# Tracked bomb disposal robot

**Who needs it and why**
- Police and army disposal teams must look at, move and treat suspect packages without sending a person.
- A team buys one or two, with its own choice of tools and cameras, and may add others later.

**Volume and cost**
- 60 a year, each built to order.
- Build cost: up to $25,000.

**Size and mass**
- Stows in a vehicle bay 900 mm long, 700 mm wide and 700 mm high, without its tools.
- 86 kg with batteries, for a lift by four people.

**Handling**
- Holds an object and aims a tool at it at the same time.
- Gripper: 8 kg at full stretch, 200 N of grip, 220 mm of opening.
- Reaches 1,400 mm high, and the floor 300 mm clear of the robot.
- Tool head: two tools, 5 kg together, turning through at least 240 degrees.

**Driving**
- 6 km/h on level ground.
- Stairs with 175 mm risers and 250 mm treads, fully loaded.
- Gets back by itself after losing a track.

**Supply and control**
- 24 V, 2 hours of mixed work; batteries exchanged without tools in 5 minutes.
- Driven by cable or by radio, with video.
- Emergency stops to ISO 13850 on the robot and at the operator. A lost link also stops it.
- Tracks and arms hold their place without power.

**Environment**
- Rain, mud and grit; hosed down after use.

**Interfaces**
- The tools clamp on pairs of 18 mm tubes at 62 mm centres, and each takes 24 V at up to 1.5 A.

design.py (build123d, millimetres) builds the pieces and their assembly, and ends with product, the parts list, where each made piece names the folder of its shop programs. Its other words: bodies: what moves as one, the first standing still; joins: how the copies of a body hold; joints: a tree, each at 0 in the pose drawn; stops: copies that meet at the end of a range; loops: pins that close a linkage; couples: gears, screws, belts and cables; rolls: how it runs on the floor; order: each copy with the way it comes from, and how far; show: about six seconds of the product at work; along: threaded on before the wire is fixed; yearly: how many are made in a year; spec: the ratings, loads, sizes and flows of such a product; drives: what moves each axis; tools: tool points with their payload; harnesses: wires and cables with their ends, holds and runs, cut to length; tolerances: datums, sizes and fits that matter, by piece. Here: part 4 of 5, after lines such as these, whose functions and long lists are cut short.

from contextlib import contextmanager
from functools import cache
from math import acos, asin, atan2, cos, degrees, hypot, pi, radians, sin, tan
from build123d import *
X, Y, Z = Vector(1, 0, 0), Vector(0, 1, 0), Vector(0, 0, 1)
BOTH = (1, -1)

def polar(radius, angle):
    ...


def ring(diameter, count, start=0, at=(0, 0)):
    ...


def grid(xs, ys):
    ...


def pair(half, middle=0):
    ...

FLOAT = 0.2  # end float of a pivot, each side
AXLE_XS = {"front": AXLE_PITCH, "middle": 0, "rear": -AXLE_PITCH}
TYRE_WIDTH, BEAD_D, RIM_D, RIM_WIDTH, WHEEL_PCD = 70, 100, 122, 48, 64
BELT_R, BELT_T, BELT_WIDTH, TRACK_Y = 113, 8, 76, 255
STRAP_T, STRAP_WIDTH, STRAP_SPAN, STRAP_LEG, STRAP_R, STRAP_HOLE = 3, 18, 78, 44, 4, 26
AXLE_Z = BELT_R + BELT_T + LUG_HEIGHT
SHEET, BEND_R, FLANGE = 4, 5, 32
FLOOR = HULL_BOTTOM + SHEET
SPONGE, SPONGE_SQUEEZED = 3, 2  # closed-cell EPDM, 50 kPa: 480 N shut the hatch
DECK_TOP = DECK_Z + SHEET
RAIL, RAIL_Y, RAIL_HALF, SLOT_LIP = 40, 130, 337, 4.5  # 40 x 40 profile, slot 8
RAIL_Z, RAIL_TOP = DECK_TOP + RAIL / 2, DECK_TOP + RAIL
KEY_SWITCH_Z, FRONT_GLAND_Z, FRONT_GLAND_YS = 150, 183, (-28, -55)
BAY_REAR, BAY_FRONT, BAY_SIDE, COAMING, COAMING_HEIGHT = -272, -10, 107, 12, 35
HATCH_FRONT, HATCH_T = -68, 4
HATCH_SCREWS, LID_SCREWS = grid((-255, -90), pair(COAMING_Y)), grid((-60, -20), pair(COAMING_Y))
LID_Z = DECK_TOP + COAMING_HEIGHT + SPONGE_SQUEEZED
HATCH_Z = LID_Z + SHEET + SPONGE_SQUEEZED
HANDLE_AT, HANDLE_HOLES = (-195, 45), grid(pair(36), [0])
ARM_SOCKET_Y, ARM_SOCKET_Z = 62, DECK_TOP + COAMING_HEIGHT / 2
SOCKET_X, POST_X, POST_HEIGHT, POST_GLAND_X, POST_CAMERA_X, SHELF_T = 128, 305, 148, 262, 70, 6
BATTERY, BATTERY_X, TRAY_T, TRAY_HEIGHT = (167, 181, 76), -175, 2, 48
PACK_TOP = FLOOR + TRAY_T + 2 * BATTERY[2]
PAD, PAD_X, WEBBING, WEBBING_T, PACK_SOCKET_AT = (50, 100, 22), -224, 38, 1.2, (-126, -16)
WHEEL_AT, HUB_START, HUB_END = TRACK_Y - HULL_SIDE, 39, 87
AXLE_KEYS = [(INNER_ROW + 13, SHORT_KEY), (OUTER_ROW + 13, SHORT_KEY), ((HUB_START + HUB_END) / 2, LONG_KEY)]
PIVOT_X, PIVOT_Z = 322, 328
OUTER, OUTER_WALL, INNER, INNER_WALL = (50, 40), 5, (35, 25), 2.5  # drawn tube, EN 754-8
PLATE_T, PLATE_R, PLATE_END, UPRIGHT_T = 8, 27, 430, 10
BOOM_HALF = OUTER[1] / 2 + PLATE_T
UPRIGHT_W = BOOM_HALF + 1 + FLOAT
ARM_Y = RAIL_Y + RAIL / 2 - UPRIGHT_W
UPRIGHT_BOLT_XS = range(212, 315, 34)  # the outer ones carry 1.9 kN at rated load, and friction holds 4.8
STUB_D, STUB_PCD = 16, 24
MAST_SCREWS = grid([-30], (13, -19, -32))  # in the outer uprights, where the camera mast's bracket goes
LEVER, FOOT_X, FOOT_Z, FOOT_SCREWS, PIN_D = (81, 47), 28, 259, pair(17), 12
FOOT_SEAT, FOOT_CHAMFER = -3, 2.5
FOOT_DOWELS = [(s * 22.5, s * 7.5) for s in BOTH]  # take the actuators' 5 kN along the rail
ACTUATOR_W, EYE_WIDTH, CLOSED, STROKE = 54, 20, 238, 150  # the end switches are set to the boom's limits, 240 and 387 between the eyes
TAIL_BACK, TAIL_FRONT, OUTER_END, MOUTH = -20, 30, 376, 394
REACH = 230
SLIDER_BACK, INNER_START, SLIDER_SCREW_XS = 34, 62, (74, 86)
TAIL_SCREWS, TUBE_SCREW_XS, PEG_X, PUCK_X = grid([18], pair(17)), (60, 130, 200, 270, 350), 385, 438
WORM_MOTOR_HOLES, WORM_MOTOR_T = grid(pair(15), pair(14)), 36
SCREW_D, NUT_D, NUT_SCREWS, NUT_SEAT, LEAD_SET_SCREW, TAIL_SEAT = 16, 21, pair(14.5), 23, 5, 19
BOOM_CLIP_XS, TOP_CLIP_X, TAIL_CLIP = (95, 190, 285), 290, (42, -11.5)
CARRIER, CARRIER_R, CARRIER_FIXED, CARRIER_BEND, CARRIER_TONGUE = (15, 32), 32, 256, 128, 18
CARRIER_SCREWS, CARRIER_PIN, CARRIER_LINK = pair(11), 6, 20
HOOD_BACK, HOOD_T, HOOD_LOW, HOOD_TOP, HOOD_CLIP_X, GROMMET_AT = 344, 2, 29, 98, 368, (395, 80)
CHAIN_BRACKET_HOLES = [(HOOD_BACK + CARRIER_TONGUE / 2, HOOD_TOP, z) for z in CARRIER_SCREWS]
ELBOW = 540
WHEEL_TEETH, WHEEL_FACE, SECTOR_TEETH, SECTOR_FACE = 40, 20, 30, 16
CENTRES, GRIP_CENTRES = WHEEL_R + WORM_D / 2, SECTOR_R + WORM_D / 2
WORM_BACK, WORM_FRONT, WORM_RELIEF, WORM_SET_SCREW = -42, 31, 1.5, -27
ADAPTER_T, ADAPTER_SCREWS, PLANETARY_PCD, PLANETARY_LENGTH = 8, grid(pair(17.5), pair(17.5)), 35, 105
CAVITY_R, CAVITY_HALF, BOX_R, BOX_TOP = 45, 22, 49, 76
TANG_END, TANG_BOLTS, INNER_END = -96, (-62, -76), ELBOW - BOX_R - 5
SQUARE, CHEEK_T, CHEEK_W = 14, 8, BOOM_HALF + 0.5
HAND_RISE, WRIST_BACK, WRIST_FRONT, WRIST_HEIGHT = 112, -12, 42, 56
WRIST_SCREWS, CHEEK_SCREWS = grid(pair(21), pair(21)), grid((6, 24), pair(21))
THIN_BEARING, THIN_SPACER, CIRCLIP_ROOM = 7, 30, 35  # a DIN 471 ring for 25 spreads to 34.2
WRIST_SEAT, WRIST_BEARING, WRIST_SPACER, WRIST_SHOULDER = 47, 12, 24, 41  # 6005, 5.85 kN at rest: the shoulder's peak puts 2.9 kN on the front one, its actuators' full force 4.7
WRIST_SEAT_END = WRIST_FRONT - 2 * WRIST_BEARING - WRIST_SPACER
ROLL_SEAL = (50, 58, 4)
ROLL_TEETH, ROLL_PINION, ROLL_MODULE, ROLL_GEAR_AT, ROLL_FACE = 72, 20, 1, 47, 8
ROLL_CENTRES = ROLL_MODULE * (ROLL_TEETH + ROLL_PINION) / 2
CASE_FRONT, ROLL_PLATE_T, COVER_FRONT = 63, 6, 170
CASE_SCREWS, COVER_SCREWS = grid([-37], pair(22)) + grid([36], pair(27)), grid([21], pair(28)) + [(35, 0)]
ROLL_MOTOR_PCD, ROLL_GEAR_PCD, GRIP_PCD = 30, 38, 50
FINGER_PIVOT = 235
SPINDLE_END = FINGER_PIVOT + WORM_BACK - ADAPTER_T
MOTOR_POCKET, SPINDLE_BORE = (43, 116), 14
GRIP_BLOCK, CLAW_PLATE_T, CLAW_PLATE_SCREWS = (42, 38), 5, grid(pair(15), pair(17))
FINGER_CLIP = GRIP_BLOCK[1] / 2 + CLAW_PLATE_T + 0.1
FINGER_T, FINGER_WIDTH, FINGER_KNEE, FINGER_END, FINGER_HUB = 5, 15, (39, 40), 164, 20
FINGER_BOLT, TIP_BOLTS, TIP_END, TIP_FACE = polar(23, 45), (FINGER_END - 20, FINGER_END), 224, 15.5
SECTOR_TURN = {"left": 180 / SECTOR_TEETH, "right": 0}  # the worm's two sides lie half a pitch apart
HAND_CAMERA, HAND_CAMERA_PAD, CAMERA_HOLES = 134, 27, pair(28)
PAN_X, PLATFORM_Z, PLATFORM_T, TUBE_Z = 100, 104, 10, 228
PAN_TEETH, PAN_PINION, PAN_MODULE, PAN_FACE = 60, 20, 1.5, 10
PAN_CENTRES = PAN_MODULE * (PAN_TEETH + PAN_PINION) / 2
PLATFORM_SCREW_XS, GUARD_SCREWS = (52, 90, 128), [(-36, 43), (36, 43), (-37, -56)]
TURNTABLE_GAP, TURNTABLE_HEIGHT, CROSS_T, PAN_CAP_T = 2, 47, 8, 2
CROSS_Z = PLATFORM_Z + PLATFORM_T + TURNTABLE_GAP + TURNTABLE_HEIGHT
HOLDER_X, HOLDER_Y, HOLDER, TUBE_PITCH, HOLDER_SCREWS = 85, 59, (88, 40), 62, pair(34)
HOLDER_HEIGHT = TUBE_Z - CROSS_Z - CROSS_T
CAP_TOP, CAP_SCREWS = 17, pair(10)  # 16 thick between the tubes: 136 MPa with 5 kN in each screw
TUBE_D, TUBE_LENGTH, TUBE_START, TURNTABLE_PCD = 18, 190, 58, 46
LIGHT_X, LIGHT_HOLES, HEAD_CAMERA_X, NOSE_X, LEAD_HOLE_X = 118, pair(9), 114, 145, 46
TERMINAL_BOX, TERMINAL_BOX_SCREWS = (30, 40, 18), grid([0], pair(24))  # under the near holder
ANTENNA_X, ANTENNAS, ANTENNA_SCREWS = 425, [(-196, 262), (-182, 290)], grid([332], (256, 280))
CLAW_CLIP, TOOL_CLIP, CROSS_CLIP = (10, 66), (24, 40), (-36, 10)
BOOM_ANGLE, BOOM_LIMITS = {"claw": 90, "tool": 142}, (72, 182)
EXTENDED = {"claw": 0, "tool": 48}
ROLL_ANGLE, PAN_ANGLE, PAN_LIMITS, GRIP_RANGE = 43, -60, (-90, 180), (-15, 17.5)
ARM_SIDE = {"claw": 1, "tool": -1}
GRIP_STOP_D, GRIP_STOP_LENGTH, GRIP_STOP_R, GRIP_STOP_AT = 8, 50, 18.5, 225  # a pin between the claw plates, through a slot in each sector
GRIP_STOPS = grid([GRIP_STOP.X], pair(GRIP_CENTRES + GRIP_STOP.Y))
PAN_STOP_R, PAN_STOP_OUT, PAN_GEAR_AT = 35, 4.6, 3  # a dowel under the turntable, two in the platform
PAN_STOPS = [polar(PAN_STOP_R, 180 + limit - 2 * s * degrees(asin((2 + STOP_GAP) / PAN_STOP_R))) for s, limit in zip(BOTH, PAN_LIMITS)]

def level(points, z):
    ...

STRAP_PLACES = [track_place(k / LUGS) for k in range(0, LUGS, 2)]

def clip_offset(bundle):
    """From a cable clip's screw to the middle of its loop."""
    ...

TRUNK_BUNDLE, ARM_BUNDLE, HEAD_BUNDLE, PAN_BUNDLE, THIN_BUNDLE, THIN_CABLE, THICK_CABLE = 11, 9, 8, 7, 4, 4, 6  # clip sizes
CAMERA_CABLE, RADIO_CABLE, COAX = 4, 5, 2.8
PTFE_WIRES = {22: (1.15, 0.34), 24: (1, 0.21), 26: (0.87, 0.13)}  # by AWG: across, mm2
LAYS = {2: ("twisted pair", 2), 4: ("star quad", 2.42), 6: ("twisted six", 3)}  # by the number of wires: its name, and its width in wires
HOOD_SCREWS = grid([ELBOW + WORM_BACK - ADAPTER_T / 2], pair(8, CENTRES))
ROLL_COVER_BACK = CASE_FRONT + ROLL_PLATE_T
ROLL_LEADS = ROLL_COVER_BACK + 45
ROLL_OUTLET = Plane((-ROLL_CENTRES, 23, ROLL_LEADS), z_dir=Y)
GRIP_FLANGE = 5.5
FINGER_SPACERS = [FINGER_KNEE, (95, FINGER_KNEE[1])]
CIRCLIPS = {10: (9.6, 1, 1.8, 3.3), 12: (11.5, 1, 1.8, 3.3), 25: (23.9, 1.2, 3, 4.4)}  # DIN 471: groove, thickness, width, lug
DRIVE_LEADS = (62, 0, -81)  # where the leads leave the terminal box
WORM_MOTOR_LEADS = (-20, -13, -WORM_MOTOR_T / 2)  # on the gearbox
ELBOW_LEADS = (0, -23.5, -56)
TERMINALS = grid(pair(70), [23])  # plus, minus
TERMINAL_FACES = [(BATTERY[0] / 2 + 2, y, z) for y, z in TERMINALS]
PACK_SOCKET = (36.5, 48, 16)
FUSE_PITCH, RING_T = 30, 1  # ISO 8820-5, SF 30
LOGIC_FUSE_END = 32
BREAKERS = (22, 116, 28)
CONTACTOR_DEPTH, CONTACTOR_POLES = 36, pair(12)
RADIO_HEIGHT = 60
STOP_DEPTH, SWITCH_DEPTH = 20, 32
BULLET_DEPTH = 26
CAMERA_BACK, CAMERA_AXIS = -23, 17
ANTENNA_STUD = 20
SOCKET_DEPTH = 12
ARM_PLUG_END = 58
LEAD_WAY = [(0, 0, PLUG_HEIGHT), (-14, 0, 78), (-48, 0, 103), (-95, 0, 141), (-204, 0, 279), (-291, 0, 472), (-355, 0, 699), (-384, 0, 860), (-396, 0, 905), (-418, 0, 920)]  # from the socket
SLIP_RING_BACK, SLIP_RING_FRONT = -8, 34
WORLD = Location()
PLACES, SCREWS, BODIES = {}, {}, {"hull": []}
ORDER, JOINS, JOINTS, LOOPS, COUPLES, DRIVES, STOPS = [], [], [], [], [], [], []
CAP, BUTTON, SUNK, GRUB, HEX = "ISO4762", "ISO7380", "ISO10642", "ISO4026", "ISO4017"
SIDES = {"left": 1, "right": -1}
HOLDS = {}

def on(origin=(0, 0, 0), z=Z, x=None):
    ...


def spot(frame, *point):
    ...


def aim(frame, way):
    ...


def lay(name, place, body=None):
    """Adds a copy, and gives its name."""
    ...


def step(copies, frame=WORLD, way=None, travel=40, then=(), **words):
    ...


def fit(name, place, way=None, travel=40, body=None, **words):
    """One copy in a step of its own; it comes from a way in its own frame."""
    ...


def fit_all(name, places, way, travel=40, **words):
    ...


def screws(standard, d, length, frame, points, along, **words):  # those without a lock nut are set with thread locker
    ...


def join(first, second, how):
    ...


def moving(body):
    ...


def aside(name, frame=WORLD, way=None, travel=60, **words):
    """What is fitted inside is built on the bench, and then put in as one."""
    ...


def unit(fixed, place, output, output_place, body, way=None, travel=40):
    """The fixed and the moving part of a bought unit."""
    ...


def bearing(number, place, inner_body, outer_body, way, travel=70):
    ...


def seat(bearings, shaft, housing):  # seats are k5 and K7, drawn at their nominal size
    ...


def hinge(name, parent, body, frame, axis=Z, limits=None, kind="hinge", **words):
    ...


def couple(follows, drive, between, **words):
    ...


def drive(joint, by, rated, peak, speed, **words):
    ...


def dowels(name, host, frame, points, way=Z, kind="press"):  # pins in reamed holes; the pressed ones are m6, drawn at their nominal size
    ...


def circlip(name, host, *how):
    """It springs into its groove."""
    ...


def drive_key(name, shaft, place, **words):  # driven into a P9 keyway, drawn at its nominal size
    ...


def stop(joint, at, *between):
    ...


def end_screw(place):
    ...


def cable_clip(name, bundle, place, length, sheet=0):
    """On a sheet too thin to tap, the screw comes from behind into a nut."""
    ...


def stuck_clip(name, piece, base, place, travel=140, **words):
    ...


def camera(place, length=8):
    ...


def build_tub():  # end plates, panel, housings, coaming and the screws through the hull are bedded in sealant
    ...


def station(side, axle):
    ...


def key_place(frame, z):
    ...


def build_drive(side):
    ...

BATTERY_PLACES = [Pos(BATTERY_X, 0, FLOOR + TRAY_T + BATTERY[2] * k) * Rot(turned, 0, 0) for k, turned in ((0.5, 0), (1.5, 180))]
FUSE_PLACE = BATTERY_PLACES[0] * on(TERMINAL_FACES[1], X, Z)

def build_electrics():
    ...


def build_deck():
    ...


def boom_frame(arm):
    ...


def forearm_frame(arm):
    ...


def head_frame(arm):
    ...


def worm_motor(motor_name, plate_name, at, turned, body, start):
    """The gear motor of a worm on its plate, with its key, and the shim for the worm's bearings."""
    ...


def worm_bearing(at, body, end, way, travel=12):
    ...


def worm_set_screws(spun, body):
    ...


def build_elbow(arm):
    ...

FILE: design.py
def build_boom(arm):
    at, out = boom_frame(arm), forearm_frame(arm)
    boom, forearm, spindle = f"{arm} boom", f"{arm} forearm", f"{arm} lead screw"
    axis = at * on((0, 0, 0), X, Y)
    tail = fit("Tail block", at)
    with aside(f"{arm} screw with bearings", at, -X, 340):
        screw = fit("Lead screw", axis, body=spindle)
        seat([bearing(6001, axis * Pos(0, 0, TAIL_BACK + z), spindle, boom, -Z, 25) for z in (11, 3)], screw, tail)
        circlip("Circlip 12", screw, axis * Pos(0, 0, TAIL_BACK + 2), -Z, 6, spindle)
    face = axis * Pos(0, 0, TAIL_BACK)
    motor = unit("Reach motor", face, "Reach motor shaft", face, spindle, -Z)
    screws(CAP, 4, 45, face, level(WORM_MOTOR_HOLES, -WORM_MOTOR_T), Z)
    with moving(spindle):
        screws(GRUB, 4, 5, axis, [(SCREW_D / 2, 0, LEAD_SET_SCREW)], -X, then=[aim(at, 25 * Y)])
    fit("Left side plate", at * Pos(0, 0, OUTER[1] / 2), Z)
    screws(SUNK, 5, 20, at, level(TAIL_SCREWS, BOOM_HALF), -Z)
    tube = fit("Outer tube", at, X, 300)
    screws(SUNK, 5, 14, at, level(grid(TUBE_SCREW_XS[:-1], [0]), BOOM_HALF), -Z)
    fit("Right side plate", at * Pos(0, 0, -BOOM_HALF), -Z)
    screws(SUNK, 5, 20, at, level(TAIL_SCREWS, -BOOM_HALF), Z)
    screws(SUNK, 5, 14, at, level(grid(TUBE_SCREW_XS[:-1], [0]), -BOOM_HALF), Z)
    with moving(forearm), aside(f"{arm} inner tube", at, X, 440):
        slider = fit("Slider", out)
        nut = fit("Lead nut", out * on((TAIL_FRONT, 0, 0), X, Y), -Z)
        screws(SUNK, 4, 16, out, [(TAIL_FRONT, y, 0) for y in NUT_SCREWS], X)
        fit("Inner tube", out, X)
        for s in BOTH:
            screws(SUNK, 3, 8, out, [(x, s * INNER[0] / 2, 0) for x in SLIDER_SCREW_XS], -s * Y)
    sleeve, _ = (fit("Guide sleeve", at * Pos(OUTER_END, 0) * Rot(turned, 0, 0), X, 280) for turned in (0, 180))
    for side, s in SIDES.items():
        join(fit("Shoulder bush", at * on((0, 0, s * BOOM_HALF), s * Z), Z), f"{side.title()} side plate-{len(PLACES['Tail block'])}", "press")
        screws(SUNK, 5, 14, at, [(TUBE_SCREW_XS[-1], 0, s * BOOM_HALF)], -s * Z)
        screws(BUTTON, 6, 14, at, [(PEG_X, 0, s * BOOM_HALF)], -s * Z)
        fit("Wear puck", at * on((PUCK_X, 0, s * OUTER[1] / 2), -s * Z, Y), X, 45)
        screws(BUTTON, 3, 14, at, [(PUCK_X, 0, s * BOOM_HALF)], -s * Z)
    with moving(forearm):
        with aside(f"{arm} elbow", at, X, 170):
            build_elbow(arm)
        bolts = grid([ELBOW + x for x in TANG_BOLTS], [0])
        screws(CAP, 6, 35, out, level(bolts, -INNER[1] / 2), Z)
        fit_all("Lock nut M6", [out * Pos(p) for p in level(bolts, INNER[1] / 2)], Z)
    for name, x in zip(("root", "mid", "end"), BOOM_CLIP_XS):
        cable_clip(f"{arm} {name}", ARM_BUNDLE, at * on((x, -OUTER[0] / 2, clip_offset(ARM_BUNDLE)), -Y, X), 6)
    stuck_clip(f"{arm} tail", "Small clip", tube, at * on((TAIL_CLIP[0], -OUTER[0] / 2, TAIL_CLIP[1]), -Y, -X))
    cable_clip(f"{arm} top", ARM_BUNDLE, at * on((TOP_CLIP_X, OUTER[0] / 2, clip_offset(ARM_BUNDLE)), Y, -X), 6)
    carrier = fit(f"{arm.title()} energy chain", at, Z, 60)
    screws(BUTTON, 3, 6, at, [(CARRIER_FIXED + CARRIER_TONGUE / 2, OUTER[0] / 2 + 3, z) for z in CARRIER_SCREWS], -Y)
    with moving(forearm):
        join(carrier, fit("Chain bracket", out, Y, 30), "snap")
        with aside(f"{arm} hood", at, Y, 80):
            fit("Hood", out)
            cable_clip(f"{arm} hood", ARM_BUNDLE, out * on((HOOD_CLIP_X, HOOD_TOP, -clip_offset(ARM_BUNDLE)), -Y, -X), 10, HOOD_T)
            grommet = out * on((*GROMMET_AT, ARM_SIDE[arm] * CAVITY_HALF), ARM_SIDE[arm] * Z)
            HOLDS[f"{arm} grommet"] = {"by": fit("Grommet", grommet, Z, 10), "at": spot(grommet, 0, 0, HOOD_T / 2), "along": aim(grommet, Z)}
        for s in BOTH:
            screws(BUTTON, 3, 6, out, level(HOOD_SCREWS, s * (CAVITY_HALF + HOOD_T)), -s * Z)
        screws(BUTTON, 3, 6, out * Pos(0, HOOD_T), CHAIN_BRACKET_HOLES, -Y)
    hinge(f"{arm} reach", boom, forearm, at, X, (-EXTENDED[arm], REACH - EXTENDED[arm]), "slide", flexes=carrier)
    hinge(spindle, boom, spindle, axis)
    couple(spindle, f"{arm} reach", [screw, nut], ratio=-120, unit=True)
    drive(f"{arm} reach", motor, 440, 800, 8)
    stop(f"{arm} reach", -EXTENDED[arm], nut, tail)
    stop(f"{arm} reach", REACH - EXTENDED[arm], slider, sleeve)


def build_arm(arm):
    s, at, boom = ARM_SIDE[arm], boom_frame(arm), f"{arm} boom"
    middle = s * ARM_Y
    fit("Arm plug", on((BAY_FRONT, s * ARM_SOCKET_Y, ARM_SOCKET_Z), X, Y), Z, 12)
    fit("Upright spacer", on((PIVOT_X, s * (RAIL_Y - RAIL / 2), RAIL_Z), -s * Y, X), Z, 20)
    for k in BOTH:
        fit("Upright", on((PIVOT_X, middle + k * (UPRIGHT_W + UPRIGHT_T / 2) + UPRIGHT_T / 2, PIVOT_Z), -Y, X), Y, 60)
    screws(CAP, 8, 90, WORLD, [(x, middle + s * (UPRIGHT_W + UPRIGHT_T), RAIL_Z) for x in UPRIGHT_BOLT_XS], -s * Y)
    fit_all("Lock nut M8", [on((x, middle - s * (UPRIGHT_W + UPRIGHT_T), RAIL_Z), -s * Y, X) for x in UPRIGHT_BOLT_XS], Z, 15)
    screws(BUTTON, 5, 8, WORLD, [(PIVOT_X + x, middle + s * (UPRIGHT_W + UPRIGHT_T), PIVOT_Z + z) for x, z in MAST_SCREWS], -s * Y)
    with moving(boom), aside(boom, at, X, 120):
        build_boom(arm)
    for k in BOTH:
        fit("Pivot stub", stub := on((PIVOT_X, middle + k * (UPRIGHT_W + UPRIGHT_T), PIVOT_Z), k * Y, Z), Z, 22)
        screws(SUNK, 3, 12, stub, level(ring(STUB_PCD, 3), 3), -Z)
    hinge(f"{arm} shoulder", "hull", boom, at, limits=[BOOM_ANGLE[arm] - a for a in BOOM_LIMITS[::-1]])
    rear, front = on((FOOT_X, middle, FOOT_Z), Y, X), at * Pos(*LEVER)
    foot = fit("Actuator foot", on(rear.position, Z, s * X), Z)
    dowels("Dowel", foot, Pos(FOOT_X, s * RAIL_Y, RAIL_TOP), level(FOOT_DOWELS, FLOAT - SLOT_LIP))
    screws(CAP, 8, 20, WORLD, [(FOOT_X + x, s * RAIL_Y, FOOT_Z + FOOT_SEAT) for x in FOOT_SCREWS], -Z)
    pins = []
    for pin, body in ((rear, "hull"), (front, boom)):
        pins.append((fit("Actuator pin", pin, s * Z, 110, body), pin, body))
        for k in BOTH:
            fit("Pin spacer", pin * on((0, 0, k * BOOM_HALF), k * Z), Z, 41, body)
    push = front.position - rear.position
    for where, k in (("outer", s), ("inner", -s)):
        barrel, ram = f"{arm} {where} barrel", f"{arm} {where} rod"
        eye = on(rear.position + k * ACTUATOR_W * Y, push, Y.cross(push))
        parts = [lay("Actuator body", eye, barrel), lay("Actuator tube", eye, barrel), lay("Actuator rod", eye * Pos(0, 0, push.length), ram)]
        step(parts, WORLD, k * Y, 25)
        hinge(barrel, "hull", barrel, eye, Y, (-15, 15))
        hinge(ram, barrel, ram, eye, Z, (CLOSED - push.length, CLOSED + STROKE - push.length), "slide")
        LOOPS.append({"between": [ram, boom], "at": spot(eye, 0, 0, push.length), "axis": [0, 1, 0]})
        for host, pin, body in pins:
            circlip("Circlip 12", host, pin * on((0, 0, k * (ACTUATOR_W + EYE_WIDTH / 2 + FLOAT)), k * Z), Z, 6, body)
    # Both actuators push, kept in step by their pulses: 390 N m or more with the boom near level, 275 upright, 175 at the forward limit, where 85 are asked
    # Their current limit follows the boom's angle and holds them to the peak, which is 210 N at the claw and 106 N m on the locked elbow
    drive(f"{arm} shoulder", [parts[0], parts[2]], 175, 260, 9)


def fit_cheeks(name, at):
    for s in BOTH:
        fit(name, at * on((0, s * (CHEEK_W + CHEEK_T / 2) + CHEEK_T / 2, 0), -Y, X), -s * Z, 15)
        end_screw(at * on((0, s * (CHEEK_W + CHEEK_T), 0), s * Y))


HAND = head_frame("claw") * on((0, 0, HAND_RISE), X, Y)
ROLLED = HAND * Rot(0, 0, ROLL_ANGLE)
CLAW = ROLLED * on((0, 0, FINGER_PIVOT), Y, Z)


def build_wrist():
    housing = fit("Wrist housing", HAND)
    rear = bearing(6005, HAND * Pos(0, 0, WRIST_SEAT_END), "claw", "claw head", Z)
    fit("Wrist spacer", between := HAND * Pos(0, 0, WRIST_SEAT_END + WRIST_BEARING), Z)
    fit("Spindle sleeve", between, Z, body="claw")  # by it, an anvil on the rear inner ring backs the front one too
    front = bearing(6005, HAND * Pos(0, 0, WRIST_FRONT - WRIST_BEARING), "claw", "claw head", Z)
    fit("Gear case", HAND * Pos(0, 0, WRIST_FRONT), Z)
    screws(SUNK, 4, 12, HAND, level(WRIST_SCREWS, WRIST_FRONT + SHEET), -Z)
    with aside("roll drive", HAND, Z, 80):
        fit("Roll plate", HAND * Pos(0, 0, CASE_FRONT))
        side = HAND * Pos(-ROLL_CENTRES, 0)
        spun = side * Rot(0, 0, (180 - ROLL_ANGLE * ROLL_TEETH) / ROLL_PINION)
        motor = unit("Roll motor", side * on((0, 0, ROLL_COVER_BACK), -Z, X + Y), "Roll motor shaft", spun * on((0, 0, ROLL_COVER_BACK), -Z, X), "roll pinion", -Z)
        screws(SUNK, 3, 12, side, level(ring(ROLL_MOTOR_PCD, 4, 45), CASE_FRONT), Z)
        with moving("roll pinion"):
            pinion = fit("Roll pinion", spun * Pos(0, 0, ROLL_GEAR_AT), -Z)
            screws(GRUB, 4, 5, spun, [(8, 0, ROLL_GEAR_AT + ROLL_FACE + 3.5)], -X)
        cover = fit("Roll cover", HAND, Z, 110)
        screws(BUTTON, 3, 8, HAND, level(COVER_SCREWS, ROLL_COVER_BACK + 3), -Z)
        join(fit("Lead bush", HAND * ROLL_OUTLET.location, Z, 12), cover, "glue")
        join(fit("Roll seal", HAND * Pos(0, 0, COVER_FRONT - ROLL_SEAL[2]), Z), cover, "press")
        with moving("claw"):
            spindle = fit("Spindle", ROLLED, Z, 190)
            gear = fit("Roll gear", ROLLED * Pos(0, 0, ROLL_GEAR_AT), -Z, 70)
            screws(SUNK, 4, 16, ROLLED, level(ring(ROLL_GEAR_PCD, 4), ROLL_GEAR_AT), Z)
    seat([rear, front], spindle, housing)
    screws(SUNK, 3, 25, HAND, level(CASE_SCREWS, WRIST_FRONT), Z)
    circlip("Circlip 25", spindle, HAND * Pos(0, 0, WRIST_SEAT_END - CIRCLIPS[25][1]), -Z, 15, "claw")
    fit("Wrist cap", back := HAND * Pos(0, 0, WRIST_BACK - SHEET), -Z)
    screws(BUTTON, 4, 12, back, level(WRIST_SCREWS, 0), Z)
    join(unit("Slip ring", back, "Slip ring rotor", back, "claw", -Z)[1], spindle, "glue")
    screws(BUTTON, 3, 6, back, level(ring(22, 3, 90), -2), Z)
    pad = HAND * on((-ROLL_CENTRES, -HAND_CAMERA_PAD, HAND_CAMERA), -Y, Z)
    for insert in fit_all("Insert", [pad * Pos(x, 0) for x in CAMERA_HOLES], Z):
        join(insert, cover, "press")  # knurled, and melted in
    camera(pad)
    hinge("claw roll", "claw head", "claw", HAND)
    hinge("roll pinion", "claw head", "roll pinion", side * Pos(0, 0, ROLL_COVER_BACK))
    couple("roll pinion", "claw roll", [pinion, gear], ratio=-ROLL_TEETH / ROLL_PINION)
    drive("claw roll", motor, 10, 20, 60, brake=True)


def build_claw():
    at = ROLLED * Pos(0, 0, FINGER_PIVOT)
    with aside("grip drive", at, Z, 120):
        motor = worm_motor("Grip motor", "Grip motor plate", at, 0, "grip worm", 45)
        with aside("grip worm with bearings", at, Z, 30):
            worm = fit("Worm", at, body="grip worm")
            rings = [worm_bearing(at, "grip worm", "back", -Z), worm_bearing(at, "grip worm", "front", Z)]
        worm_set_screws(at, "grip worm")
    seat(rings, worm, housing := fit("Grip block", at, Z, 80))
    screws(BUTTON, 4, 20, at, level(ring(GRIP_PCD, 4), WORM_BACK + GRIP_FLANGE), -Z)
    for s in BOTH:
        fit("Claw plate", plate := CLAW * on((0, 0, s * GRIP_BLOCK[1] / 2), s * Z, X), Z)
        screws(BUTTON, 4, 10, plate, level(CLAW_PLATE_SCREWS, CLAW_PLATE_T), -Z)
    stack = SECTOR_FACE / 2 + FINGER_T
    for side, s in SIDES.items():
        pivot, body = CLAW * on((0, s * GRIP_CENTRES, 0), s * Z, X), f"{side} finger"
        join(fit("Grip guard", pivot, Y), housing, "glue")
        with moving(body), aside(body, pivot, Y, 60):
            teeth = fit(f"{side.title()} sector", pivot * Rot(0, 0, -SECTOR_TURN[side]))
            fit("Finger plate", pivot * Pos(0, 0, -stack), -Z)
            fit("Finger tip", pivot * Pos(0, 0, -SECTOR_FACE / 2), Z)
            fit_all("Finger spacer", [pivot * Pos(p) for p in level(FINGER_SPACERS, -SECTOR_FACE / 2)], Z)
            fit("Finger plate", pivot * Pos(0, 0, SECTOR_FACE / 2), Z)
            for d, length, points in ((5, 35, FINGER_SPACERS + grid(TIP_BOLTS, [FINGER_KNEE[1]])), (6, 35, [FINGER_BOLT])):
                screws(BUTTON, d, length, pivot, level(points, s * stack), -s * Z)
                fit_all(f"Lock nut M{d}", [pivot * on(p, -s * Z) for p in level(points, -s * stack)], Z)
        axle = fit("Finger pin", pivot, Z, 55)
        for k in BOTH:
            circlip("Circlip 10", axle, pivot * on((0, 0, k * FINGER_CLIP), k * Z), Z, 6)
        pin, = dowels("Grip stop pin", "Claw plate-1", CLAW, [(*GRIP_STOPS[s < 0], -GRIP_STOP_LENGTH / 2)], Z, "glue")  # the other plate slips off it
        hinge("grip" if s > 0 else body, "claw", body, pivot, limits=GRIP_RANGE)
        if s > 0:
            couple("grip worm", "grip", [worm, teeth], ratio=-SECTOR_TEETH)
            stop("grip", GRIP_RANGE[1], teeth, pin)
        else:
            couple(body, "grip worm", [teeth, worm], ratio=-1 / SECTOR_TEETH)
    drive("grip", motor, 102, 102, 7)  # 8.5 N m x 30 x 0.4, shared by the fingers: 240 N at the tips


def build_hand():
    at = head_frame("claw")
    with moving("claw head"):
        fit_cheeks("Claw cheek", at)
        with aside("hand", at, X, 80):
            build_wrist()
            with moving("claw"):
                build_claw()
        for s in BOTH:
            screws(BUTTON, 5, 16, at, [(x, s * (CHEEK_W + CHEEK_T), HAND_RISE + z) for x, z in CHEEK_SCREWS], -s * Y)
        cable_clip("claw cheek", HEAD_BUNDLE, at * on((CLAW_CLIP[0], CHEEK_W + CHEEK_T, CLAW_CLIP[1]), Y, Z), 8)
        cable_clip("camera clip", THIN_BUNDLE, at * on((CLAW_CLIP[0], -CHEEK_W - CHEEK_T, CLAW_CLIP[1]), -Y, -X), 8)


PLATFORM = head_frame("tool") * Pos(PAN_X, 0, PLATFORM_Z)
PAN_MOTOR = PLATFORM * on((0, -PAN_CENTRES, 0), Z, -X)
CROSS = head_frame("tool") * Pos(PAN_X, 0, CROSS_Z) * Rot(0, 0, PAN_ANGLE)
LIGHT, HEAD_CAMERA = CROSS * Pos(LIGHT_X, 0, CROSS_T), CROSS * on((HEAD_CAMERA_X, 0, 0), -Z, X)

def build_tool_head():
    at, top = head_frame("tool"), PLATFORM * Pos(0, 0, PLATFORM_T)
    fit_cheeks("Tool cheek", at)
    cable_clip("tool cheek", HEAD_BUNDLE, at * on((TOOL_CLIP[0], -CHEEK_W - CHEEK_T, TOOL_CLIP[1]), -Y, X - Z), 8)
    with aside("platform", at, Z, 60):
        ends = dowels("Dowel", fit("Platform", PLATFORM), top, level(PAN_STOPS, PAN_STOP_OUT - 12))
        post = fit("Pan post", top, Z)
        end_screw(PLATFORM * Rot(180, 0, 0))
        spun = PLATFORM * Pos(0, -PAN_CENTRES) * Rot(0, 0, (180 - PAN_ANGLE * PAN_TEETH) / PAN_PINION)
        motor = unit("Pan motor", PAN_MOTOR, "Pan motor shaft", spun, "pan pinion", -Z)
        screws(CAP, 4, 45, PAN_MOTOR, level(WORM_MOTOR_HOLES, -WORM_MOTOR_T), Z)
        with moving("pan pinion"):
            pinion = fit("Pan pinion", spun * Pos(0, 0, PLATFORM_T + TURNTABLE_GAP), Z)
            screws(GRUB, 4, 6, spun, [(9, 0, PLATFORM_T + TURNTABLE_GAP + PAN_FACE + 4)], -X)
    screws(SUNK, 4, 20, top, level(grid([x - PAN_X for x in PLATFORM_SCREW_XS], pair(CHEEK_W + CHEEK_T / 2)), 0), -Z)
    table_at = top * Pos(0, 0, TURNTABLE_GAP) * Rot(0, 0, PAN_ANGLE)
    with moving("turntable"), aside("turntable", at, Z, 60):
        table = fit("Turntable", table_at)
        pin, = dowels("Dowel", table, table_at, [(-PAN_STOP_R, 0, PAN_GEAR_AT - PAN_STOP_OUT)], -Z)
        lower = bearing(6805, table_at * Pos(0, 0, 3), "tool head", "turntable", Z)
        fit("Thin spacer", between := table_at * Pos(0, 0, 3 + THIN_BEARING), Z)
        fit("Post sleeve", between, Z, body="tool head")  # by it, a tube on the upper inner ring presses the lower one on too
        upper = bearing(6805, table_at * Pos(0, 0, TURNTABLE_HEIGHT - THIN_BEARING), "tool head", "turntable", Z)
    seat([lower, upper], post, table)
    circlip("Circlip 25", post, CROSS, Z, 8)
    fit("Pan guard", top, Z, 60)
    screws(BUTTON, 3, 8, top, level(GUARD_SCREWS, 3), -Z)
    with moving("turntable"):
        with aside("tool mount", at, Z):
            fit("Cross plate", CROSS)
            for s in BOTH:
                holder = CROSS * on((HOLDER_X, s * HOLDER_Y, CROSS_T + HOLDER_HEIGHT), X, Y)
                fit("Holder", holder, Y)
                screws(CAP, 6, 20, holder, [(x, -HOLDER_HEIGHT - CROSS_T, 0) for x in HOLDER_SCREWS], Y)
                tubes = fit_all("Holder tube", [holder * Pos(x, 0, TUBE_START - HOLDER_X) for x in pair(TUBE_PITCH / 2)], Y)
                cap = fit("Holder cap", holder, Y)
                for tube in tubes:
                    join(tube, cap, "clamp")
                screws(CAP, 6, 30, holder, [(0, CAP_TOP, z) for z in CAP_SCREWS if s < 0 or z < 0], -Y)
                if s > 0:
                    fit("Clamp knob", holder * on((0, CAP_TOP, CAP_SCREWS[0]), Y), Z, 32)
            fit("Aiming light", LIGHT, Z)
            screws(SUNK, 3, 12, LIGHT, level(grid(LIGHT_HOLES, [0]), -CROSS_T), Z)
            camera(HEAD_CAMERA)
            cable_clip("cross", PAN_BUNDLE, CROSS * Pos(*CROSS_CLIP, CROSS_T), 8)
        fit("Pan cap", CROSS * Pos(0, 0, CROSS_T), Z)
        screws(CAP, 4, 20, CROSS, level(ring(TURNTABLE_PCD, 4, 45), CROSS_T + PAN_CAP_T), -Z)
    hinge("tool pan", "tool head", "turntable", top, limits=[a - PAN_ANGLE for a in PAN_LIMITS])
    hinge("pan pinion", "tool head", "pan pinion", spun)
    couple("pan pinion", "tool pan", [pinion, table], ratio=-PAN_TEETH / PAN_PINION)
    drive("tool pan", motor, 10, 15, 20)
    for end, limit in zip(ends, PAN_LIMITS):
        stop("tool pan", limit - PAN_ANGLE, pin, end)


def fit_terminal_box():
    """After the harness, as it stands before the camera's plug."""
    fit("Terminal box", box := CROSS * on((HOLDER_X, -HOLDER_Y, 0), -Z, X), X)
    screws(BUTTON, 3, 8, box, level(TERMINAL_BOX_SCREWS, 2), -Z)


def build_track(side):
    tyres = {}
    for axle in AXLE_XS:
        at = station(side, axle)
        with moving(body := f"{side} {axle} wheel"):
            drive_key("Long key", next(copy for copy in BODIES[body] if copy.startswith("Axle-")), key_place(at, AXLE_KEYS[2][0]))
            fit("Hub", at, Z, 60)
            end_screw(at * Pos(0, 0, HUB_END))
            with aside(f"{side} {axle} tyre on rim", at, Z, 80):
                rim = fit("Rim", at * Pos(0, 0, WHEEL_AT))
                tyres[axle] = join(fit("Tyre", at * Pos(0, 0, WHEEL_AT), Z, 70), rim, "press")  # its beads are seated by the air
            screws(HEX, 8, 16, at, level(ring(WHEEL_PCD, 4), WHEEL_AT + 2), -Z)
    at = on((0, SIDES[side] * TRACK_Y, AXLE_Z), -Y, X)
    for k, place in enumerate(STRAP_PLACES, 1):
        with aside(f"{side} guide {k}", at * place, Y, 55):
            strap = fit("Guide strap", at * place)
            for cap in fit_all("Guide cap", [at * place * Pos(0, 0, z) for z in pair((STRAP_SPAN + STRAP_T) / 2)], -Y, 42):
                join(cap, strap, "glue")
    carcass = fit("Track carcass", at, in_place="wound")
    belt = join(fit("Track", at, in_place="wound"), carcass, "overmould")
    for place in STRAP_PLACES:
        fit_all("Track screw", [at * place * on((0, BELT_T, z), Y) for z in pair(STRAP_HOLE)], Z, 10)
    couple(f"{side} rear wheel", f"{side} front wheel", [tyres["rear"], tyres["front"]], belt=belt)


def build_remote_control():
    bracket = Pos(ANTENNA_X + SHEET, -(ARM_Y + UPRIGHT_W + UPRIGHT_T), 0)
    fit("Antenna bracket", bracket, -Y, 20)
    screws(BUTTON, 5, 12, WORLD, [(x, bracket.position.Y - SHEET, z) for x, z in ANTENNA_SCREWS], Y)
    for names, (y, z) in zip((("Video antenna", "Antenna collar", "Antenna radome"), ("Data antenna",)), ANTENNAS):
        step([lay(name, on((ANTENNA_X, y, z), -X)) for name in names], WORLD, -X, 20)
        fit("Lock nut M8", on((ANTENNA_X + SHEET, y, z), X), Z)
    socket = Pos(SOCKET_X, 0, DECK_TOP)
    step([lay("Pendant plug", socket), lay("Pendant lead", socket), lay("Pendant", socket * Pos(LEAD_WAY[-1]))], WORLD, Z, 15)


def fit_battery_pack():
    """It drops through the hatch into its tray, between the deck's edges, and the pad under the hatch holds it down."""
    with aside("battery pack", WORLD, Z, 190):
        lower, upper = fit("Battery", BATTERY_PLACES[0]), fit("Battery", BATTERY_PLACES[1], -Z)
        join(upper, lower, "glue")
        join(fit("Battery strap", Pos(BATTERY_X, 0, FLOOR + TRAY_T), -X, 120), lower, "glue")
        join(fit("Pack socket", Pos(*PACK_SOCKET_AT, PACK_TOP), Z), upper, "glue")
        fit("Fuse", FUSE_PLACE, Z)
        screws(BUTTON, 5, 8, FUSE_PLACE, level(grid((0, FUSE_PITCH), [0]), RING_T), -Z)
        for place, terminal in zip(BATTERY_PLACES, TERMINAL_FACES):
            screws(BUTTON, 5, 8, place, [Vector(terminal) + X * RING_T], -X)
        lead_side, fuse_side = (BATTERY_PLACES[0] * on((BATTERY[0] / 2, y, z), X, Z) for y, z in TERMINALS)
        cover, frame = fit("Lead cover", lead_side, Z, 15), fit("Fuse frame", fuse_side, Z, 15)
        for piece, battery in grid((cover, frame), (lower, upper)):
            join(piece, battery, "glue")
        join(fit("Fuse cover", fuse_side, Z, 15), frame, "snap")
    join(lower, "Battery tray-1", "rests")


def close_hull():
    with aside("lid", WORLD, Z, 40):
        lid = fit("Lid", Pos(0, 0, LID_Z))
        join(fit("Lid gasket", Pos(0, 0, LID_Z - SPONGE), -Z), lid, "glue")
    screws(BUTTON, 4, 16, WORLD, level(LID_SCREWS, LID_Z + SHEET), -Z)
    fit_battery_pack()
    with aside("hatch", WORLD, Z, 40):
        hatch = fit("Hatch", Pos(0, 0, HATCH_Z))
        join(fit("Hatch gasket", Pos(0, 0, HATCH_Z - SPONGE), -Z), hatch, "glue")
        join(fit("Battery pad", on((PAD_X, 0, HATCH_Z), -Z, X), Z), hatch, "glue")
        fit("Handle", handle := Pos(*HANDLE_AT, HATCH_Z + HATCH_T), Z)
        screws(BUTTON, 3, 6, handle, level(HANDLE_HOLES, 2), -Z)
    fit_all("Thumb screw", [Pos(p) for p in level(HATCH_SCREWS, HATCH_Z + HATCH_T)], Z, 22)


build_tub()
for side_name in SIDES:
    build_drive(side_name)
build_electrics()
build_deck()
for arm_name in ARM_SIDE:
    build_arm(arm_name)
build_hand()
with moving("tool head"):
    build_tool_head()
build_remote_control()
with moving("turntable"):
    fit_terminal_box()
close_hull()
for side_name in SIDES:
    build_track(side_name)


# ---------------------------------------------------------------- wiring
# Supply rails; the power wires are silicone, which carries 91 A as AWG6, 51 A as AWG10 and 29 A as AWG14
#   BATTERY   24 V, a plug-in pack of two 12 V 22 Ah lithium iron phosphate batteries with an 80 A fuse between them: 62 A on stairs, 76 A at most
#   SWITCHED  behind the contactor, to the breakers: 40 A for each drive board (20 A rated, 31 A on stairs, trip at 38 A), 15 A for the control board; VM on the boards
#   LOGIC     24 V, 3 A fuse on the contactor's terminal; KEYED behind the key switch. The pack is lifted out and charged in the open, by its own socket
#   COIL      KEYED through the stop on the deck, the pendant's stop or the bridging plug, and a relay that the controller's heartbeat holds: a stop by radio,
#             a lost link or a hung controller opens it. It alone feeds the contactor, all three brakes and the tracks' gate drivers, and wakes the arms' bridges:
#             a stop closes the brakes whatever the motors feed into VM
#   +12V 2 A for cameras, lamps, relays and pendant, each outside branch behind a resettable fuse; RADIO_12V and +5V have converters of their own
# Loads
#   track motor and brake       bridge and switch of that side's drive board    motor leads, brake leads
#   actuators, reach, elbow     a DRV8874 each on the control board             arm socket lead, arm harness
#   roll and pan motors         a DRV8874 each, a switch for the roll brake     arm socket lead, arm harness
#   grip motor                  a DRV8874                                       the same, slip ring, grip leads
#   two tool outputs, 24 V      an enabling relay, then a relay each            tool arm socket lead and harness, terminal box
#   four cameras                buffers, video switch, line driver, radio       arm, rear panel and post camera harnesses
#   lamps, aiming light         a low-side switch each                          rear panel and tool arm harnesses
#   pendant, stop button        RS-485, stop loop                               pendant socket harness
#   key switch                  see above                                       front panel harness
# Each arm motor gives the controller its current and the filtered pulses of a two-wire sensor: for homing, soft limits and a cut-off on stall

ARM_MOTORS = {"claw": ["outer", "inner", "reach", "elbow", "roll", "grip"], "tool": ["outer", "inner", "reach", "elbow", "pan"]}
MOTOR_AMPS = {"outer": 2.8, "inner": 2.8, "reach": 1.2, "elbow": 2.3, "roll": 1, "grip": 2.3, "pan": 0.5}
TOOL_OUTPUTS, TOOL_AMPS = [f"OUTPUT_{k}_{lead}" for k in (1, 2) for lead in "AB"], 1.5


def motor_nets(arm, motor):
    return [f"{arm}_{motor}_{core}".upper() for core in ("A", "B", "pulse")] + ["GND"]


def arm_nets(arm, others):
    """Each motor's two leads face each other across the plug's two rows; the sensors' returns take the last pin and two more."""
    a, b, pulses, _ = zip(*(motor_nets(arm, motor) for motor in ARM_MOTORS[arm]))
    rest = [*pulses, *others, f"{arm.upper()}_12V", f"{arm.upper()}_VIDEO", "GND", "GND"]
    return [*a, *rest[: len(rest) // 2], *b, *rest[len(rest) // 2 :]]


def drive_signals(side):
    return ["GND", *(f"{side}_{signal}" for signal in ("A", "B", "ENABLE", "RELEASE", "SENSE")), "COIL"]


DRIVE_PLUGS = {  # name, place on the board, nets by pin
    "J1": ("supply", (-48, 0), ["GND", "VM"]),
    "J2": ("motor", (26, 0), ["MOTOR_A", "MOTOR_B"]),
    "J3": ("brake", (45, 0), ["BRAKE_FEED", "BRAKE"]),
    "J4": ("signals", (-47, -22), ["GND", "PWM_A", "PWM_B", "ENABLE", "RELEASE", "SENSE", "COIL"]),
}
CONTROL_PLUGS = {
    "J1": ("supply", (-26, 26), ["GND", "VM"]),
    "J2": ("contactor", (-42, 0), ["LOGIC", "COIL", "GND"]),
    "J3": ("key switch", (30, 11), ["LOGIC", "KEYED"]),
    "J4": ("claw arm", (-41, 58), arm_nets("claw", ["ROLL_FEED", "ROLL_BRAKE"])),
    "J5": ("tool arm", (-41, -58), arm_nets("tool", ["LIGHT", *TOOL_OUTPUTS])),
    "J6": ("rear panel", (-27, -82), ["PANEL_12V", "GND", "PANEL_VIDEO", "PANEL_12V", "LAMP"]),
    "J7": ("post camera", (-27, 7), ["POST_12V", "GND", "POST_VIDEO"]),
    "J8": ("pendant", (-27, -11), ["PENDANT_12V", "GND", "BUS_A", "BUS_B", "STOPS_CLEAR", "STOP_LOOP", "STOP_LOOP", "KEYED"]),
    "J9": ("radio", (30, -8), ["RADIO_12V", "GND", "RADIO_TX", "RADIO_RX", "VIDEO", "GND"]),
    "J10": ("left drive", (-42, 26), drive_signals("LEFT")),
    "J11": ("right drive", (-42, -28), drive_signals("RIGHT")),
}
HARNESSES, CONTROL = [], "Control board-1"
CAMERA_CORES = ("red", "black", "yellow")


def lead(copy, frame, at, out, by="lead", **words):
    return {"on": copy, "by": by, "at": spot(frame, *at), "out": aim(frame, Vector(out).normalized()), **words}


def lead_of(name, number, at, out, by="lead", **words):
    """An end on a copy, in the piece's own coordinates."""
    return lead(f"{name}-{number}", PLACES[name][number - 1], at, out, by, **words)


def plug(board, ref, **words):
    return {"board": board, "ref": ref, **words}


def harness(name, after, ends, runs, **conductors):
    names = [item for run in runs for item in (run["via"] if isinstance(run, dict) else run) if isinstance(item, str)]
    HARNESSES.append({"name": name, "after": after, "ends": ends, "holds": {hold: HOLDS[hold] for hold in names if hold not in ends}, "runs": runs, **conductors})


def covered(cover, *via, **words):
    return {"via": list(via), "cover": cover, **words}


def camera_lead(number):
    return lead_of("Camera", number, (CAMERA_BACK, 0, CAMERA_AXIS), -X, "M5 3", fitted_in_place=True)


def pin_of(ref, net):
    return str(CONTROL_PLUGS[ref][2].index(net) + 1)


def camera_cable(ref, branch, start="board"):
    cores = [[net, pin_of(ref, net), str(k), colour, 0.15] for k, (net, colour) in enumerate(zip((f"{branch}_12V", "GND", f"{branch}_VIDEO"), CAMERA_CORES), 1)]
    return {"kind": "3x0.14 screened robot cable", "d": CAMERA_CABLE, "from": start, "to": "camera", "cores": cores}


def twisted(gauge, start, end, cores):
    """Single wires twisted together, without a jacket: braid and sleeves cover them, and the plugs' boots are potted onto these. Each core is (net, pin, pin, colour, amps)."""
    (across, area), (name, width) = PTFE_WIRES[gauge], LAYS[len(cores)]
    return {
        "kind": f"{name} of fine-stranded AWG{gauge} PTFE robot wires, no jacket", "d": round(width * across, 2), "from": start, "to": end,
        "cores": [[net, str(first), str(second), f"{colour} {area} mm2", amps] for net, first, second, colour, amps in cores],
    }


def arm_wires(ref, gauge, end, nets, colours, amps):
    return twisted(gauge, "plug", end, [(net, pin_of(ref, net), k, colour, amps) for k, (net, colour) in enumerate(zip(nets, colours), 1)])


def motor_wires(ref, arm, motor):
    """The motor's two wires lie opposite each other in the lay, which keeps their field out of the pulses and the video."""
    a, b, pulse, ground = motor_nets(arm, motor)
    cores = [(a, "red", MOTOR_AMPS[motor]), (b, "black", MOTOR_AMPS[motor]), (pulse, "white", 0.01), (ground, "brown", 0.01)]
    if motor == "roll":
        cores += [("ROLL_FEED", "orange", 0.1), ("ROLL_BRAKE", "blue", 0.1)]
    ground_pin = len(CONTROL_PLUGS[ref][2]) + ARM_MOTORS[arm].index(motor) // 2
    return twisted(22, "plug", motor, [(net, ground_pin if net == ground else pin_of(ref, net), k, colour, amps) for k, (net, colour, amps) in enumerate(cores, 1)])


def battery_ring(number, pole, out):
    return lead_of("Battery", number, TERMINAL_FACES[pole], out, "ring M5", row=[1, 0, 0])


def breaker_clamp(at, out, **words):
    return lead_of("Breaker block", 1, at, out, "screw", **words)


def contactor_ring(pole, out, layer=0):
    return lead_of("Contactor", 1, (CONTACTOR_POLES[pole], 0, CONTACTOR_DEPTH + layer * RING_T), out, "ring M5", row=[-1, 0, 0])


def wire_supply():
    depth, length, height = BREAKERS
    middle, stairs = PACK_SOCKET[2] / 2, 62
    harness(
        "Pack leads", "Fuse-1",
        {"socket": lead_of("Pack socket", 1, (0, PACK_SOCKET[1], middle), Y, row=[1, 0, 0], pitch=16), "plus": battery_ring(1, 0, (0, -1, 1)), "minus": battery_ring(2, 1, -Z)},
        [["socket", 150, [-112, 50, 239], [-87, 48, 228], [-85, 46, 175], "plus"], ["socket", 125, [-114, 62, 239], [-88, 70, 230], "minus"]],
        wires=[["BATTERY", "plus.1", "socket.2", "AWG6 red silicone", stairs], ["GND", "minus.1", "socket.1", "AWG6 black silicone", stairs]],
    )
    harness(
        "Main feed", "Camera shelf-1",
        {
            "pack": lead_of("Pack socket", 1, (0, 0, middle), -Y, "SB50", row=[1, 0, 0], amps=120, after="@battery pack"),
            "plus": contactor_ring(1, -X, 1),
            "minus": breaker_clamp((depth - 6, -length / 2, 8 - height), -Y),
        },
        [["pack", 120, [-98, -72, 236], [-66, -56, 226], "plus"], ["pack", 145, [-102, -82, 236], [-68, -86, 222], [-63, -82, 192], "minus"]],
        wires=[["BATTERY", "pack.2", "plus.1", "AWG6 red silicone", stairs], ["GND", "pack.1", "minus.1", "AWG6 black silicone", stairs]],
    )
    harness(
        "Breaker feed", "Camera post-1",
        {"contactor": contactor_ring(0, X), "breakers": breaker_clamp((depth - 6, length / 2, 8 - height), Y)},
        [["contactor", 114, [-62, 60, 222], [-63, 80, 202], "breakers"]],
        wires=[["SWITCHED", "contactor.1", "breakers.1", "AWG6 red silicone", stairs]],
    )
    harness(
        "Contactor coil", "@deck",
        {"board": plug(CONTROL, "J2"), "fuse": lead_of("Logic fuse", 1, (LOGIC_FUSE_END, 0, 3.5), X), "coil": lead_of("Contactor", 1, (0, 16, 14), Y)},
        [["board", 75, [-50, 14, 188], [-55, 27, 201], "fuse"], ["board", 60, "coil"]],
        wires=[["LOGIC", "board.1", "fuse.1", "AWG22 red", 2.2], ["COIL", "board.2", "coil.1", "AWG22 orange", 0.2], ["GND", "board.3", "coil.2", "AWG22 black", 0.2]],
    )
    for name, board, size, amps, at, out, run in (
        ("Control supply", CONTROL, "AWG14", 12, (depth, 36, -8), X, 42),
        ("Left drive supply", "Drive board-1", "AWG10", stairs / 2, (7, 42, -height), -Z, 61),
        ("Right drive supply", "Drive board-2", "AWG10", stairs / 2, (7, -42, -height), -Z, 61),
    ):
        harness(
            name, "Camera shelf-1",
            {"board": plug(board, "J1"), "breaker": breaker_clamp(at, out, row=[0, -1, 0], pitch=9)},
            [["board", run, "breaker"]],
            wires=[["VM", "board.2", "breaker.2", f"{size} red silicone", amps], ["GND", "board.1", "breaker.1", f"{size} black silicone", amps]],
        )


def wire_drive(number, side):
    s, board, ref = SIDES[side], f"Drive board-{number}", f"J{9 + number}"
    x, y, z = DRIVE_LEADS
    harness(
        f"{side.title()} motor leads", board,
        {"board": plug(board, "J2"), "motor": lead_of("Drive motor", number, (x, y - 6 * s, z), -X)},
        [covered("sleeve", "board", 180, [30, s * 22, 134], [60, s * 12, 136], "motor")],
        wires=[["MOTOR_A", "board.1", "motor.1", "AWG10 red silicone", 31], ["MOTOR_B", "board.2", "motor.2", "AWG10 black silicone", 31]],
    )
    harness(
        f"{side.title()} brake leads", board,
        {"board": plug(board, "J3"), "brake": lead_of("Drive motor", number, (x, y + 10 * s, z), -X)},
        [covered("sleeve", "board", 165, [40, s * 22, 116], [60, s * 12, 120], "brake")],
        wires=[["BRAKE_FEED", "board.1", "brake.1", "AWG22 white", 0.4], ["BRAKE", "board.2", "brake.2", "AWG22 blue", 0.4]],
    )
    nets = zip(CONTROL_PLUGS[ref][2], DRIVE_PLUGS["J4"][2], ("black", "yellow", "green", "white", "blue", "grey", "orange"))
    harness(
        f"{side.title()} drive signals", CONTROL,
        {"control": plug(CONTROL, ref, keyed="by length"), "drive": plug(board, "J4")},
        [covered("tape", "control", 110, [-60, s * 30, 165], "drive")],
        wires=[[a if a == b else f"{a}>{b}", f"control.{k}", f"drive.{k}", f"AWG24 {colour} silicone", 0.5 if a == "COIL" else 0.01] for k, (a, b, colour) in enumerate(nets, 1)],
    )


def wire_hull():
    back = (0, 0, -BULLET_DEPTH)
    HOLDS["panel split"] = {"at": [-280, -66, 112], "along": [0, -0.5, -0.87]}
    HOLDS["post tie"] = {"tie": "High post-6", "at": [-53, -83, 120], "along": [0, 0, 1]}
    HOLDS["camera tie"] = {"tie": "Camera post-1", "at": [POST_X - 16, 0, 300], "along": [0, 0, 1]}
    harness(
        "Rear panel", CONTROL,
        {"board": plug(CONTROL, "J6"), "camera": lead_of("Panel camera", 1, back, -Z), **{f"lamp{k}": lead_of("Lamp", k, back, -Z) for k in (1, 2)}},
        [
            covered("braid", "board", 126, [-50, -84, 185], [-71, -84, 157], "post tie", 78, "floor front", 88, "wall front", 136, "wall rear", 96, "floor rear", 66, "panel split"),
            ["panel split", 105, "camera"],
            *[covered("sleeve", "panel split", length, end) for end, length in (("lamp1", 75), ("lamp2", 145))],
        ],
        cables=[camera_cable("J6", "PANEL"), *(twisted(26, "board", f"lamp{k}", [("PANEL_12V", 4, 1, "red", 0.15), ("LAMP", 5, 2, "blue", 0.15)]) for k in (1, 2))],
    )
    harness(
        "Front panel", CONTROL,
        {"board": plug(CONTROL, "J3"), "key": lead_of("Key switch", 1, (0, 0, -SWITCH_DEPTH), -Z)},
        [covered("braid", "board", 90, "left gearbox", 225, [235, 26, 182], "key")],
        wires=[["LOGIC", "board.1", "key.1", "AWG22 red silicone", 2.2], ["KEYED", "board.2", "key.2", "AWG22 brown silicone", 2.2]],
    )
    harness(
        "Radio lead", CONTROL,
        {"board": plug(CONTROL, "J9"), "radio": lead_of("Radio", 1, (-30, 0, RADIO_HEIGHT), Z, "JST XH 6", row=[0, 1, 0])},
        [["board", 95, "right gearbox", 135, "radio"]],
        cables=[{"kind": "6x0.14 screened cable", "d": RADIO_CABLE, "from": "board", "to": "radio", "cores": [[net, str(k), str(k), colour, 0.5] for k, (net, colour) in enumerate(zip(CONTROL_PLUGS["J9"][2], ("red", "black", "green", "white", "yellow", "grey")), 1)]}],
    )
    harness(
        "Post camera", "Camera-1",
        {"board": plug(CONTROL, "J7", fitted_in_place=True), "camera": camera_lead(1)},
        [["board", 105, "under deck left", 125, "under deck front", 125, [240, 3, 174], "post gland", 95, "camera tie", 118, [292, 0, 370], "camera"]],
        cables=[camera_cable("J7", "POST")],
    )
    pendant = [(net, k, k, colour, 1.2) for k, (net, colour) in enumerate(zip(CONTROL_PLUGS["J8"][2], ("white", "brown", "green", "yellow", "grey", "pink")), 1)]
    harness(
        "Pendant socket", "Camera-1",
        {"board": plug(CONTROL, "J8"), "socket": lead_of("Pendant socket", 1, (0, 0, -SOCKET_DEPTH), -Z), "stop": lead_of("Stop button", 1, (*polar(9, 215), 4 - STOP_DEPTH), polar(1, 215))},
        [covered("sleeve", "board", 105, "under deck right", 100, [110, -3, 176], "socket"), ["under deck right", 120, [130, -18, 192], "stop"]],
        cables=[twisted(24, "board", "socket", pendant), twisted(24, "board", "stop", [("STOP_LOOP", 7, 2, "orange", 1.2), ("KEYED", 8, 1, "yellow", 1.2)])],
    )
    for (name, x, inside, outside), (y, z), gland_y in zip((("video", 22, 135, 240), ("data", 2, 145, 265)), ANTENNAS, FRONT_GLAND_YS[::-1]):
        harness(
            f"{name.title()} antenna lead", CONTROL,
            {
                "radio": lead_of("Radio", 1, (x, 0, RADIO_HEIGHT), Z, "SMA", fitted_in_place=True, keyed="by colour"),
                "antenna": lead(f"{name.title()} antenna-1", WORLD, (ANTENNA_X + ANTENNA_STUD - 3, y + 4, z), Y, after="Pendant-1"),
            },
            [["radio", inside, [x + 250, gland_y / 2, 180], f"{name} gland", outside, [415, gland_y - 15, 200], [442, -120, z - 12], "antenna"]],
            cables=[{"kind": "coax", "d": COAX, "from": "radio", "to": "antenna"}],
        )


def wire_arm(number, arm):
    s, ref, boom, out, head = ARM_SIDE[arm], f"J{3 + number}", boom_frame(arm), forearm_frame(arm), head_frame(arm)
    deck, rail, root, tail, mid, end, top, hood, grommet, cheek = (f"{arm} {name}" for name in "deck rail root tail mid end top hood grommet cheek".split())
    nets = CONTROL_PLUGS[ref][2]
    power = {net: (colour, MOTOR_AMPS[motor]) for motor in ARM_MOTORS[arm] for net, colour in zip(motor_nets(arm, motor), ("AWG22 red", "AWG22 black"))}
    power.update(dict.fromkeys(TOOL_OUTPUTS, ("AWG24 yellow", TOOL_AMPS)))
    harness(
        f"{arm.title()} arm socket", "Camera shelf-1",
        {"board": plug(CONTROL, ref, keyed="by length", fitted_in_place=True), "socket": lead_of("Arm socket", number, (0, 0, -SOCKET_DEPTH), -Z)},
        [covered("sleeve", "board", 75, "socket")],
        wires=[[net, f"board.{k}", f"socket.{k}", f"{size} PTFE", amps] for k, net in enumerate(nets, 1) for size, amps in [power.get(net, ("AWG26 white", 0.2))]]
        + [["GND", f"board.{len(nets) + 1 - k}", f"socket.{len(nets) + k}", "AWG26 white PTFE", 0.02] for k in (1, 2)],
    )
    ends = {
        "plug": lead_of("Arm socket", number, (0, 0, ARM_PLUG_END), Z, "M23 26", drawn=f"Arm plug-{number}", keyed="by its keyways", fitted_in_place=True),
        **{name: lead_of("Actuator body", 2 * number + k, (20, 0, 100), X) for name, k in (("outer", -1), ("inner", 0))},
        "reach": lead_of("Reach motor", number, WORM_MOTOR_LEADS, -X),
        "elbow": lead_of("Elbow motor", number, ELBOW_LEADS, -Z),
        "camera": camera_lead(number + 1),
    }
    in_chain = round(TOP_CLIP_X + HOOD_CLIP_X - 2 * CARRIER_BEND + pi * CARRIER_R)
    runs = [
        covered("braid", "plug", 46, deck, 125, [140, 88 * s, 233], rail, 244 - 4 * s, spot(boom, 50, -48, 0), root, 96, mid, 96, end),
        covered("braid", end, 186, spot(boom, 325, -34, 14 * s), spot(boom, 344, 0, 46 * s), spot(boom, 328, 34, 14 * s), top),
        covered("braid", top, in_chain, spot(boom, CARRIER_BEND + EXTENDED[arm] / 2 - CARRIER_R, (OUTER[0] / 2 + HOOD_TOP) / 2, 0), hood, chain=True),
        covered("sleeve", deck, 118 - 10 * s, [138, 64 * s, 225], "inner"),
        covered("sleeve", deck, 175, [124, 90 * s, 238], [126, 112 * s, 249], [137, 152 * s, 249], "outer"),
        covered("sleeve", root, 124, spot(boom, 122, -36, -3), spot(boom, 116, -40, -20), spot(boom, 80, -33, -17), tail, 94, spot(boom, -24, -42, -13), "reach"),
        [hood, 76, "elbow"],
    ]
    cables = [*(motor_wires(ref, arm, motor) for motor in ARM_MOTORS[arm]), camera_cable(ref, arm.upper(), "plug")]
    if arm == "claw":  # beyond the hood, each branch gets its sealed plug after threading
        ends["grip"] = lead_of("Slip ring", 1, (0, 0, SLIP_RING_BACK), -Z, "M8 4", exit=aim(HAND, X), fitted_in_place=True)
        ends["roll"] = lead("Roll motor-1", HAND, (-ROLL_CENTRES, 18, ROLL_LEADS), Y, "M8 6", exit=aim(HAND, (X - Z).normalized()), fitted_in_place=True)
        runs += [
            covered("braid", hood, 44, grommet, 265, spot(out, 435, 60, 62), spot(head, 10, 62, -10), cheek),
            covered("sleeve", cheek, 105, spot(head, -8, 46, 104), "grip"),
            covered("sleeve", cheek, 220, spot(head, 22, 42, 136), spot(head, 60, 10, 164), "roll"),
            [cheek, 215, spot(head, -5, 45, 99), spot(head, -32, 15, 90), spot(head, -30, -28, 84), "camera clip", 85, "camera"],
        ]
    else:
        ends["pan"] = lead_of("Pan motor", 1, (93, 0, -WORM_MOTOR_T / 2), X, "M8 4", fitted_in_place=True)
        ends["light"] = lead_of("Aiming light", 1, (-16, 0, 9), -X, "M5 4", fitted_in_place=True)
        ends["terminals"] = lead_of("Terminal box", 1, (-TERMINAL_BOX[0] / 2, 0, TERMINAL_BOX[2] / 2), -X, "M8 4", fitted_in_place=True)
        runs += [
            covered("braid", hood, 44, grommet, 280, spot(head, 150, -62, -55), spot(head, 85, -60, -70), spot(head, 45, -48, -5), cheek, 388, spot(head, -35, -35, 110), spot(head, 0, 30, 190), "cross"),
            covered("sleeve", cheek, 115, spot(head, -46, -52, 65), "pan"),
            covered("sleeve", "cross", 118, "light"),
            covered("sleeve", "cross", 136, spot(CROSS, -14, -34, 18), spot(CROSS, -2, -60, 0), "terminals"),
            ["cross", 134, spot(CROSS, 22, 0, 22), spot(CROSS, LEAD_HOLE_X, 0, CROSS_T / 2), "camera"],
        ]
        cables += [arm_wires(ref, 26, "light", ("TOOL_12V", "LIGHT"), ("red", "black"), 0.03), arm_wires(ref, 24, "terminals", TOOL_OUTPUTS, ("yellow", "grey", "green", "violet"), TOOL_AMPS)]
    harness(f"{arm.title()} arm", "Antenna bracket-1", ends, runs, cables=cables)


wire_supply()
for count, side_name in enumerate(SIDES, 1):
    wire_drive(count, side_name)
wire_hull()
for count, arm_name in enumerate(ARM_SIDE, 1):
    wire_arm(count, arm_name)
SERVICE_LOOP = [spot(ROLLED, *polar(r, 45 + 90 * k), SPINDLE_END - PLANETARY_LENGTH - 2 - k) for k, r in enumerate((17, 17, 17, 17, 16, 11), 1)]
harness(  # they reach 45 beyond the spindle's mouth, are soldered to the motor there, and coil up behind it as it goes in
    "Grip leads", "@grip drive",
    {"ring": lead_of("Slip ring rotor", 1, (0, 0, SLIP_RING_FRONT), Z), "motor": lead_of("Grip motor", 1, (16, 0, -PLANETARY_LENGTH - 2), Y, "solder", after="Grip motor-1")},
    [covered("twisted", "motor", 212, *SERVICE_LOOP, spot(ROLLED, 0, 0, SPINDLE_END - MOTOR_POCKET[1] - 6), "ring")],
    wires=[[net, f"ring.{k}", f"motor.{k}", size, amps] for k, (net, size, amps) in enumerate(zip(motor_nets("claw", "grip"), ("AWG24 red PTFE", "AWG24 black PTFE", "AWG28 white PTFE", "AWG28 brown PTFE"), (2.3, 2.3, 0.01, 0.01)), 1)],
)

# ---------------------------------------------------------------- pieces

PLATE, FOLDED, PROFILE, STRONG = "aluminium 6061-T6", "aluminium 5052-H32", "aluminium 6063-T6", "aluminium 7075-T6"
BLACK, BRIGHT, GREY = "#1c1c1e anodised aluminium", "aluminium", "#77797c paint"
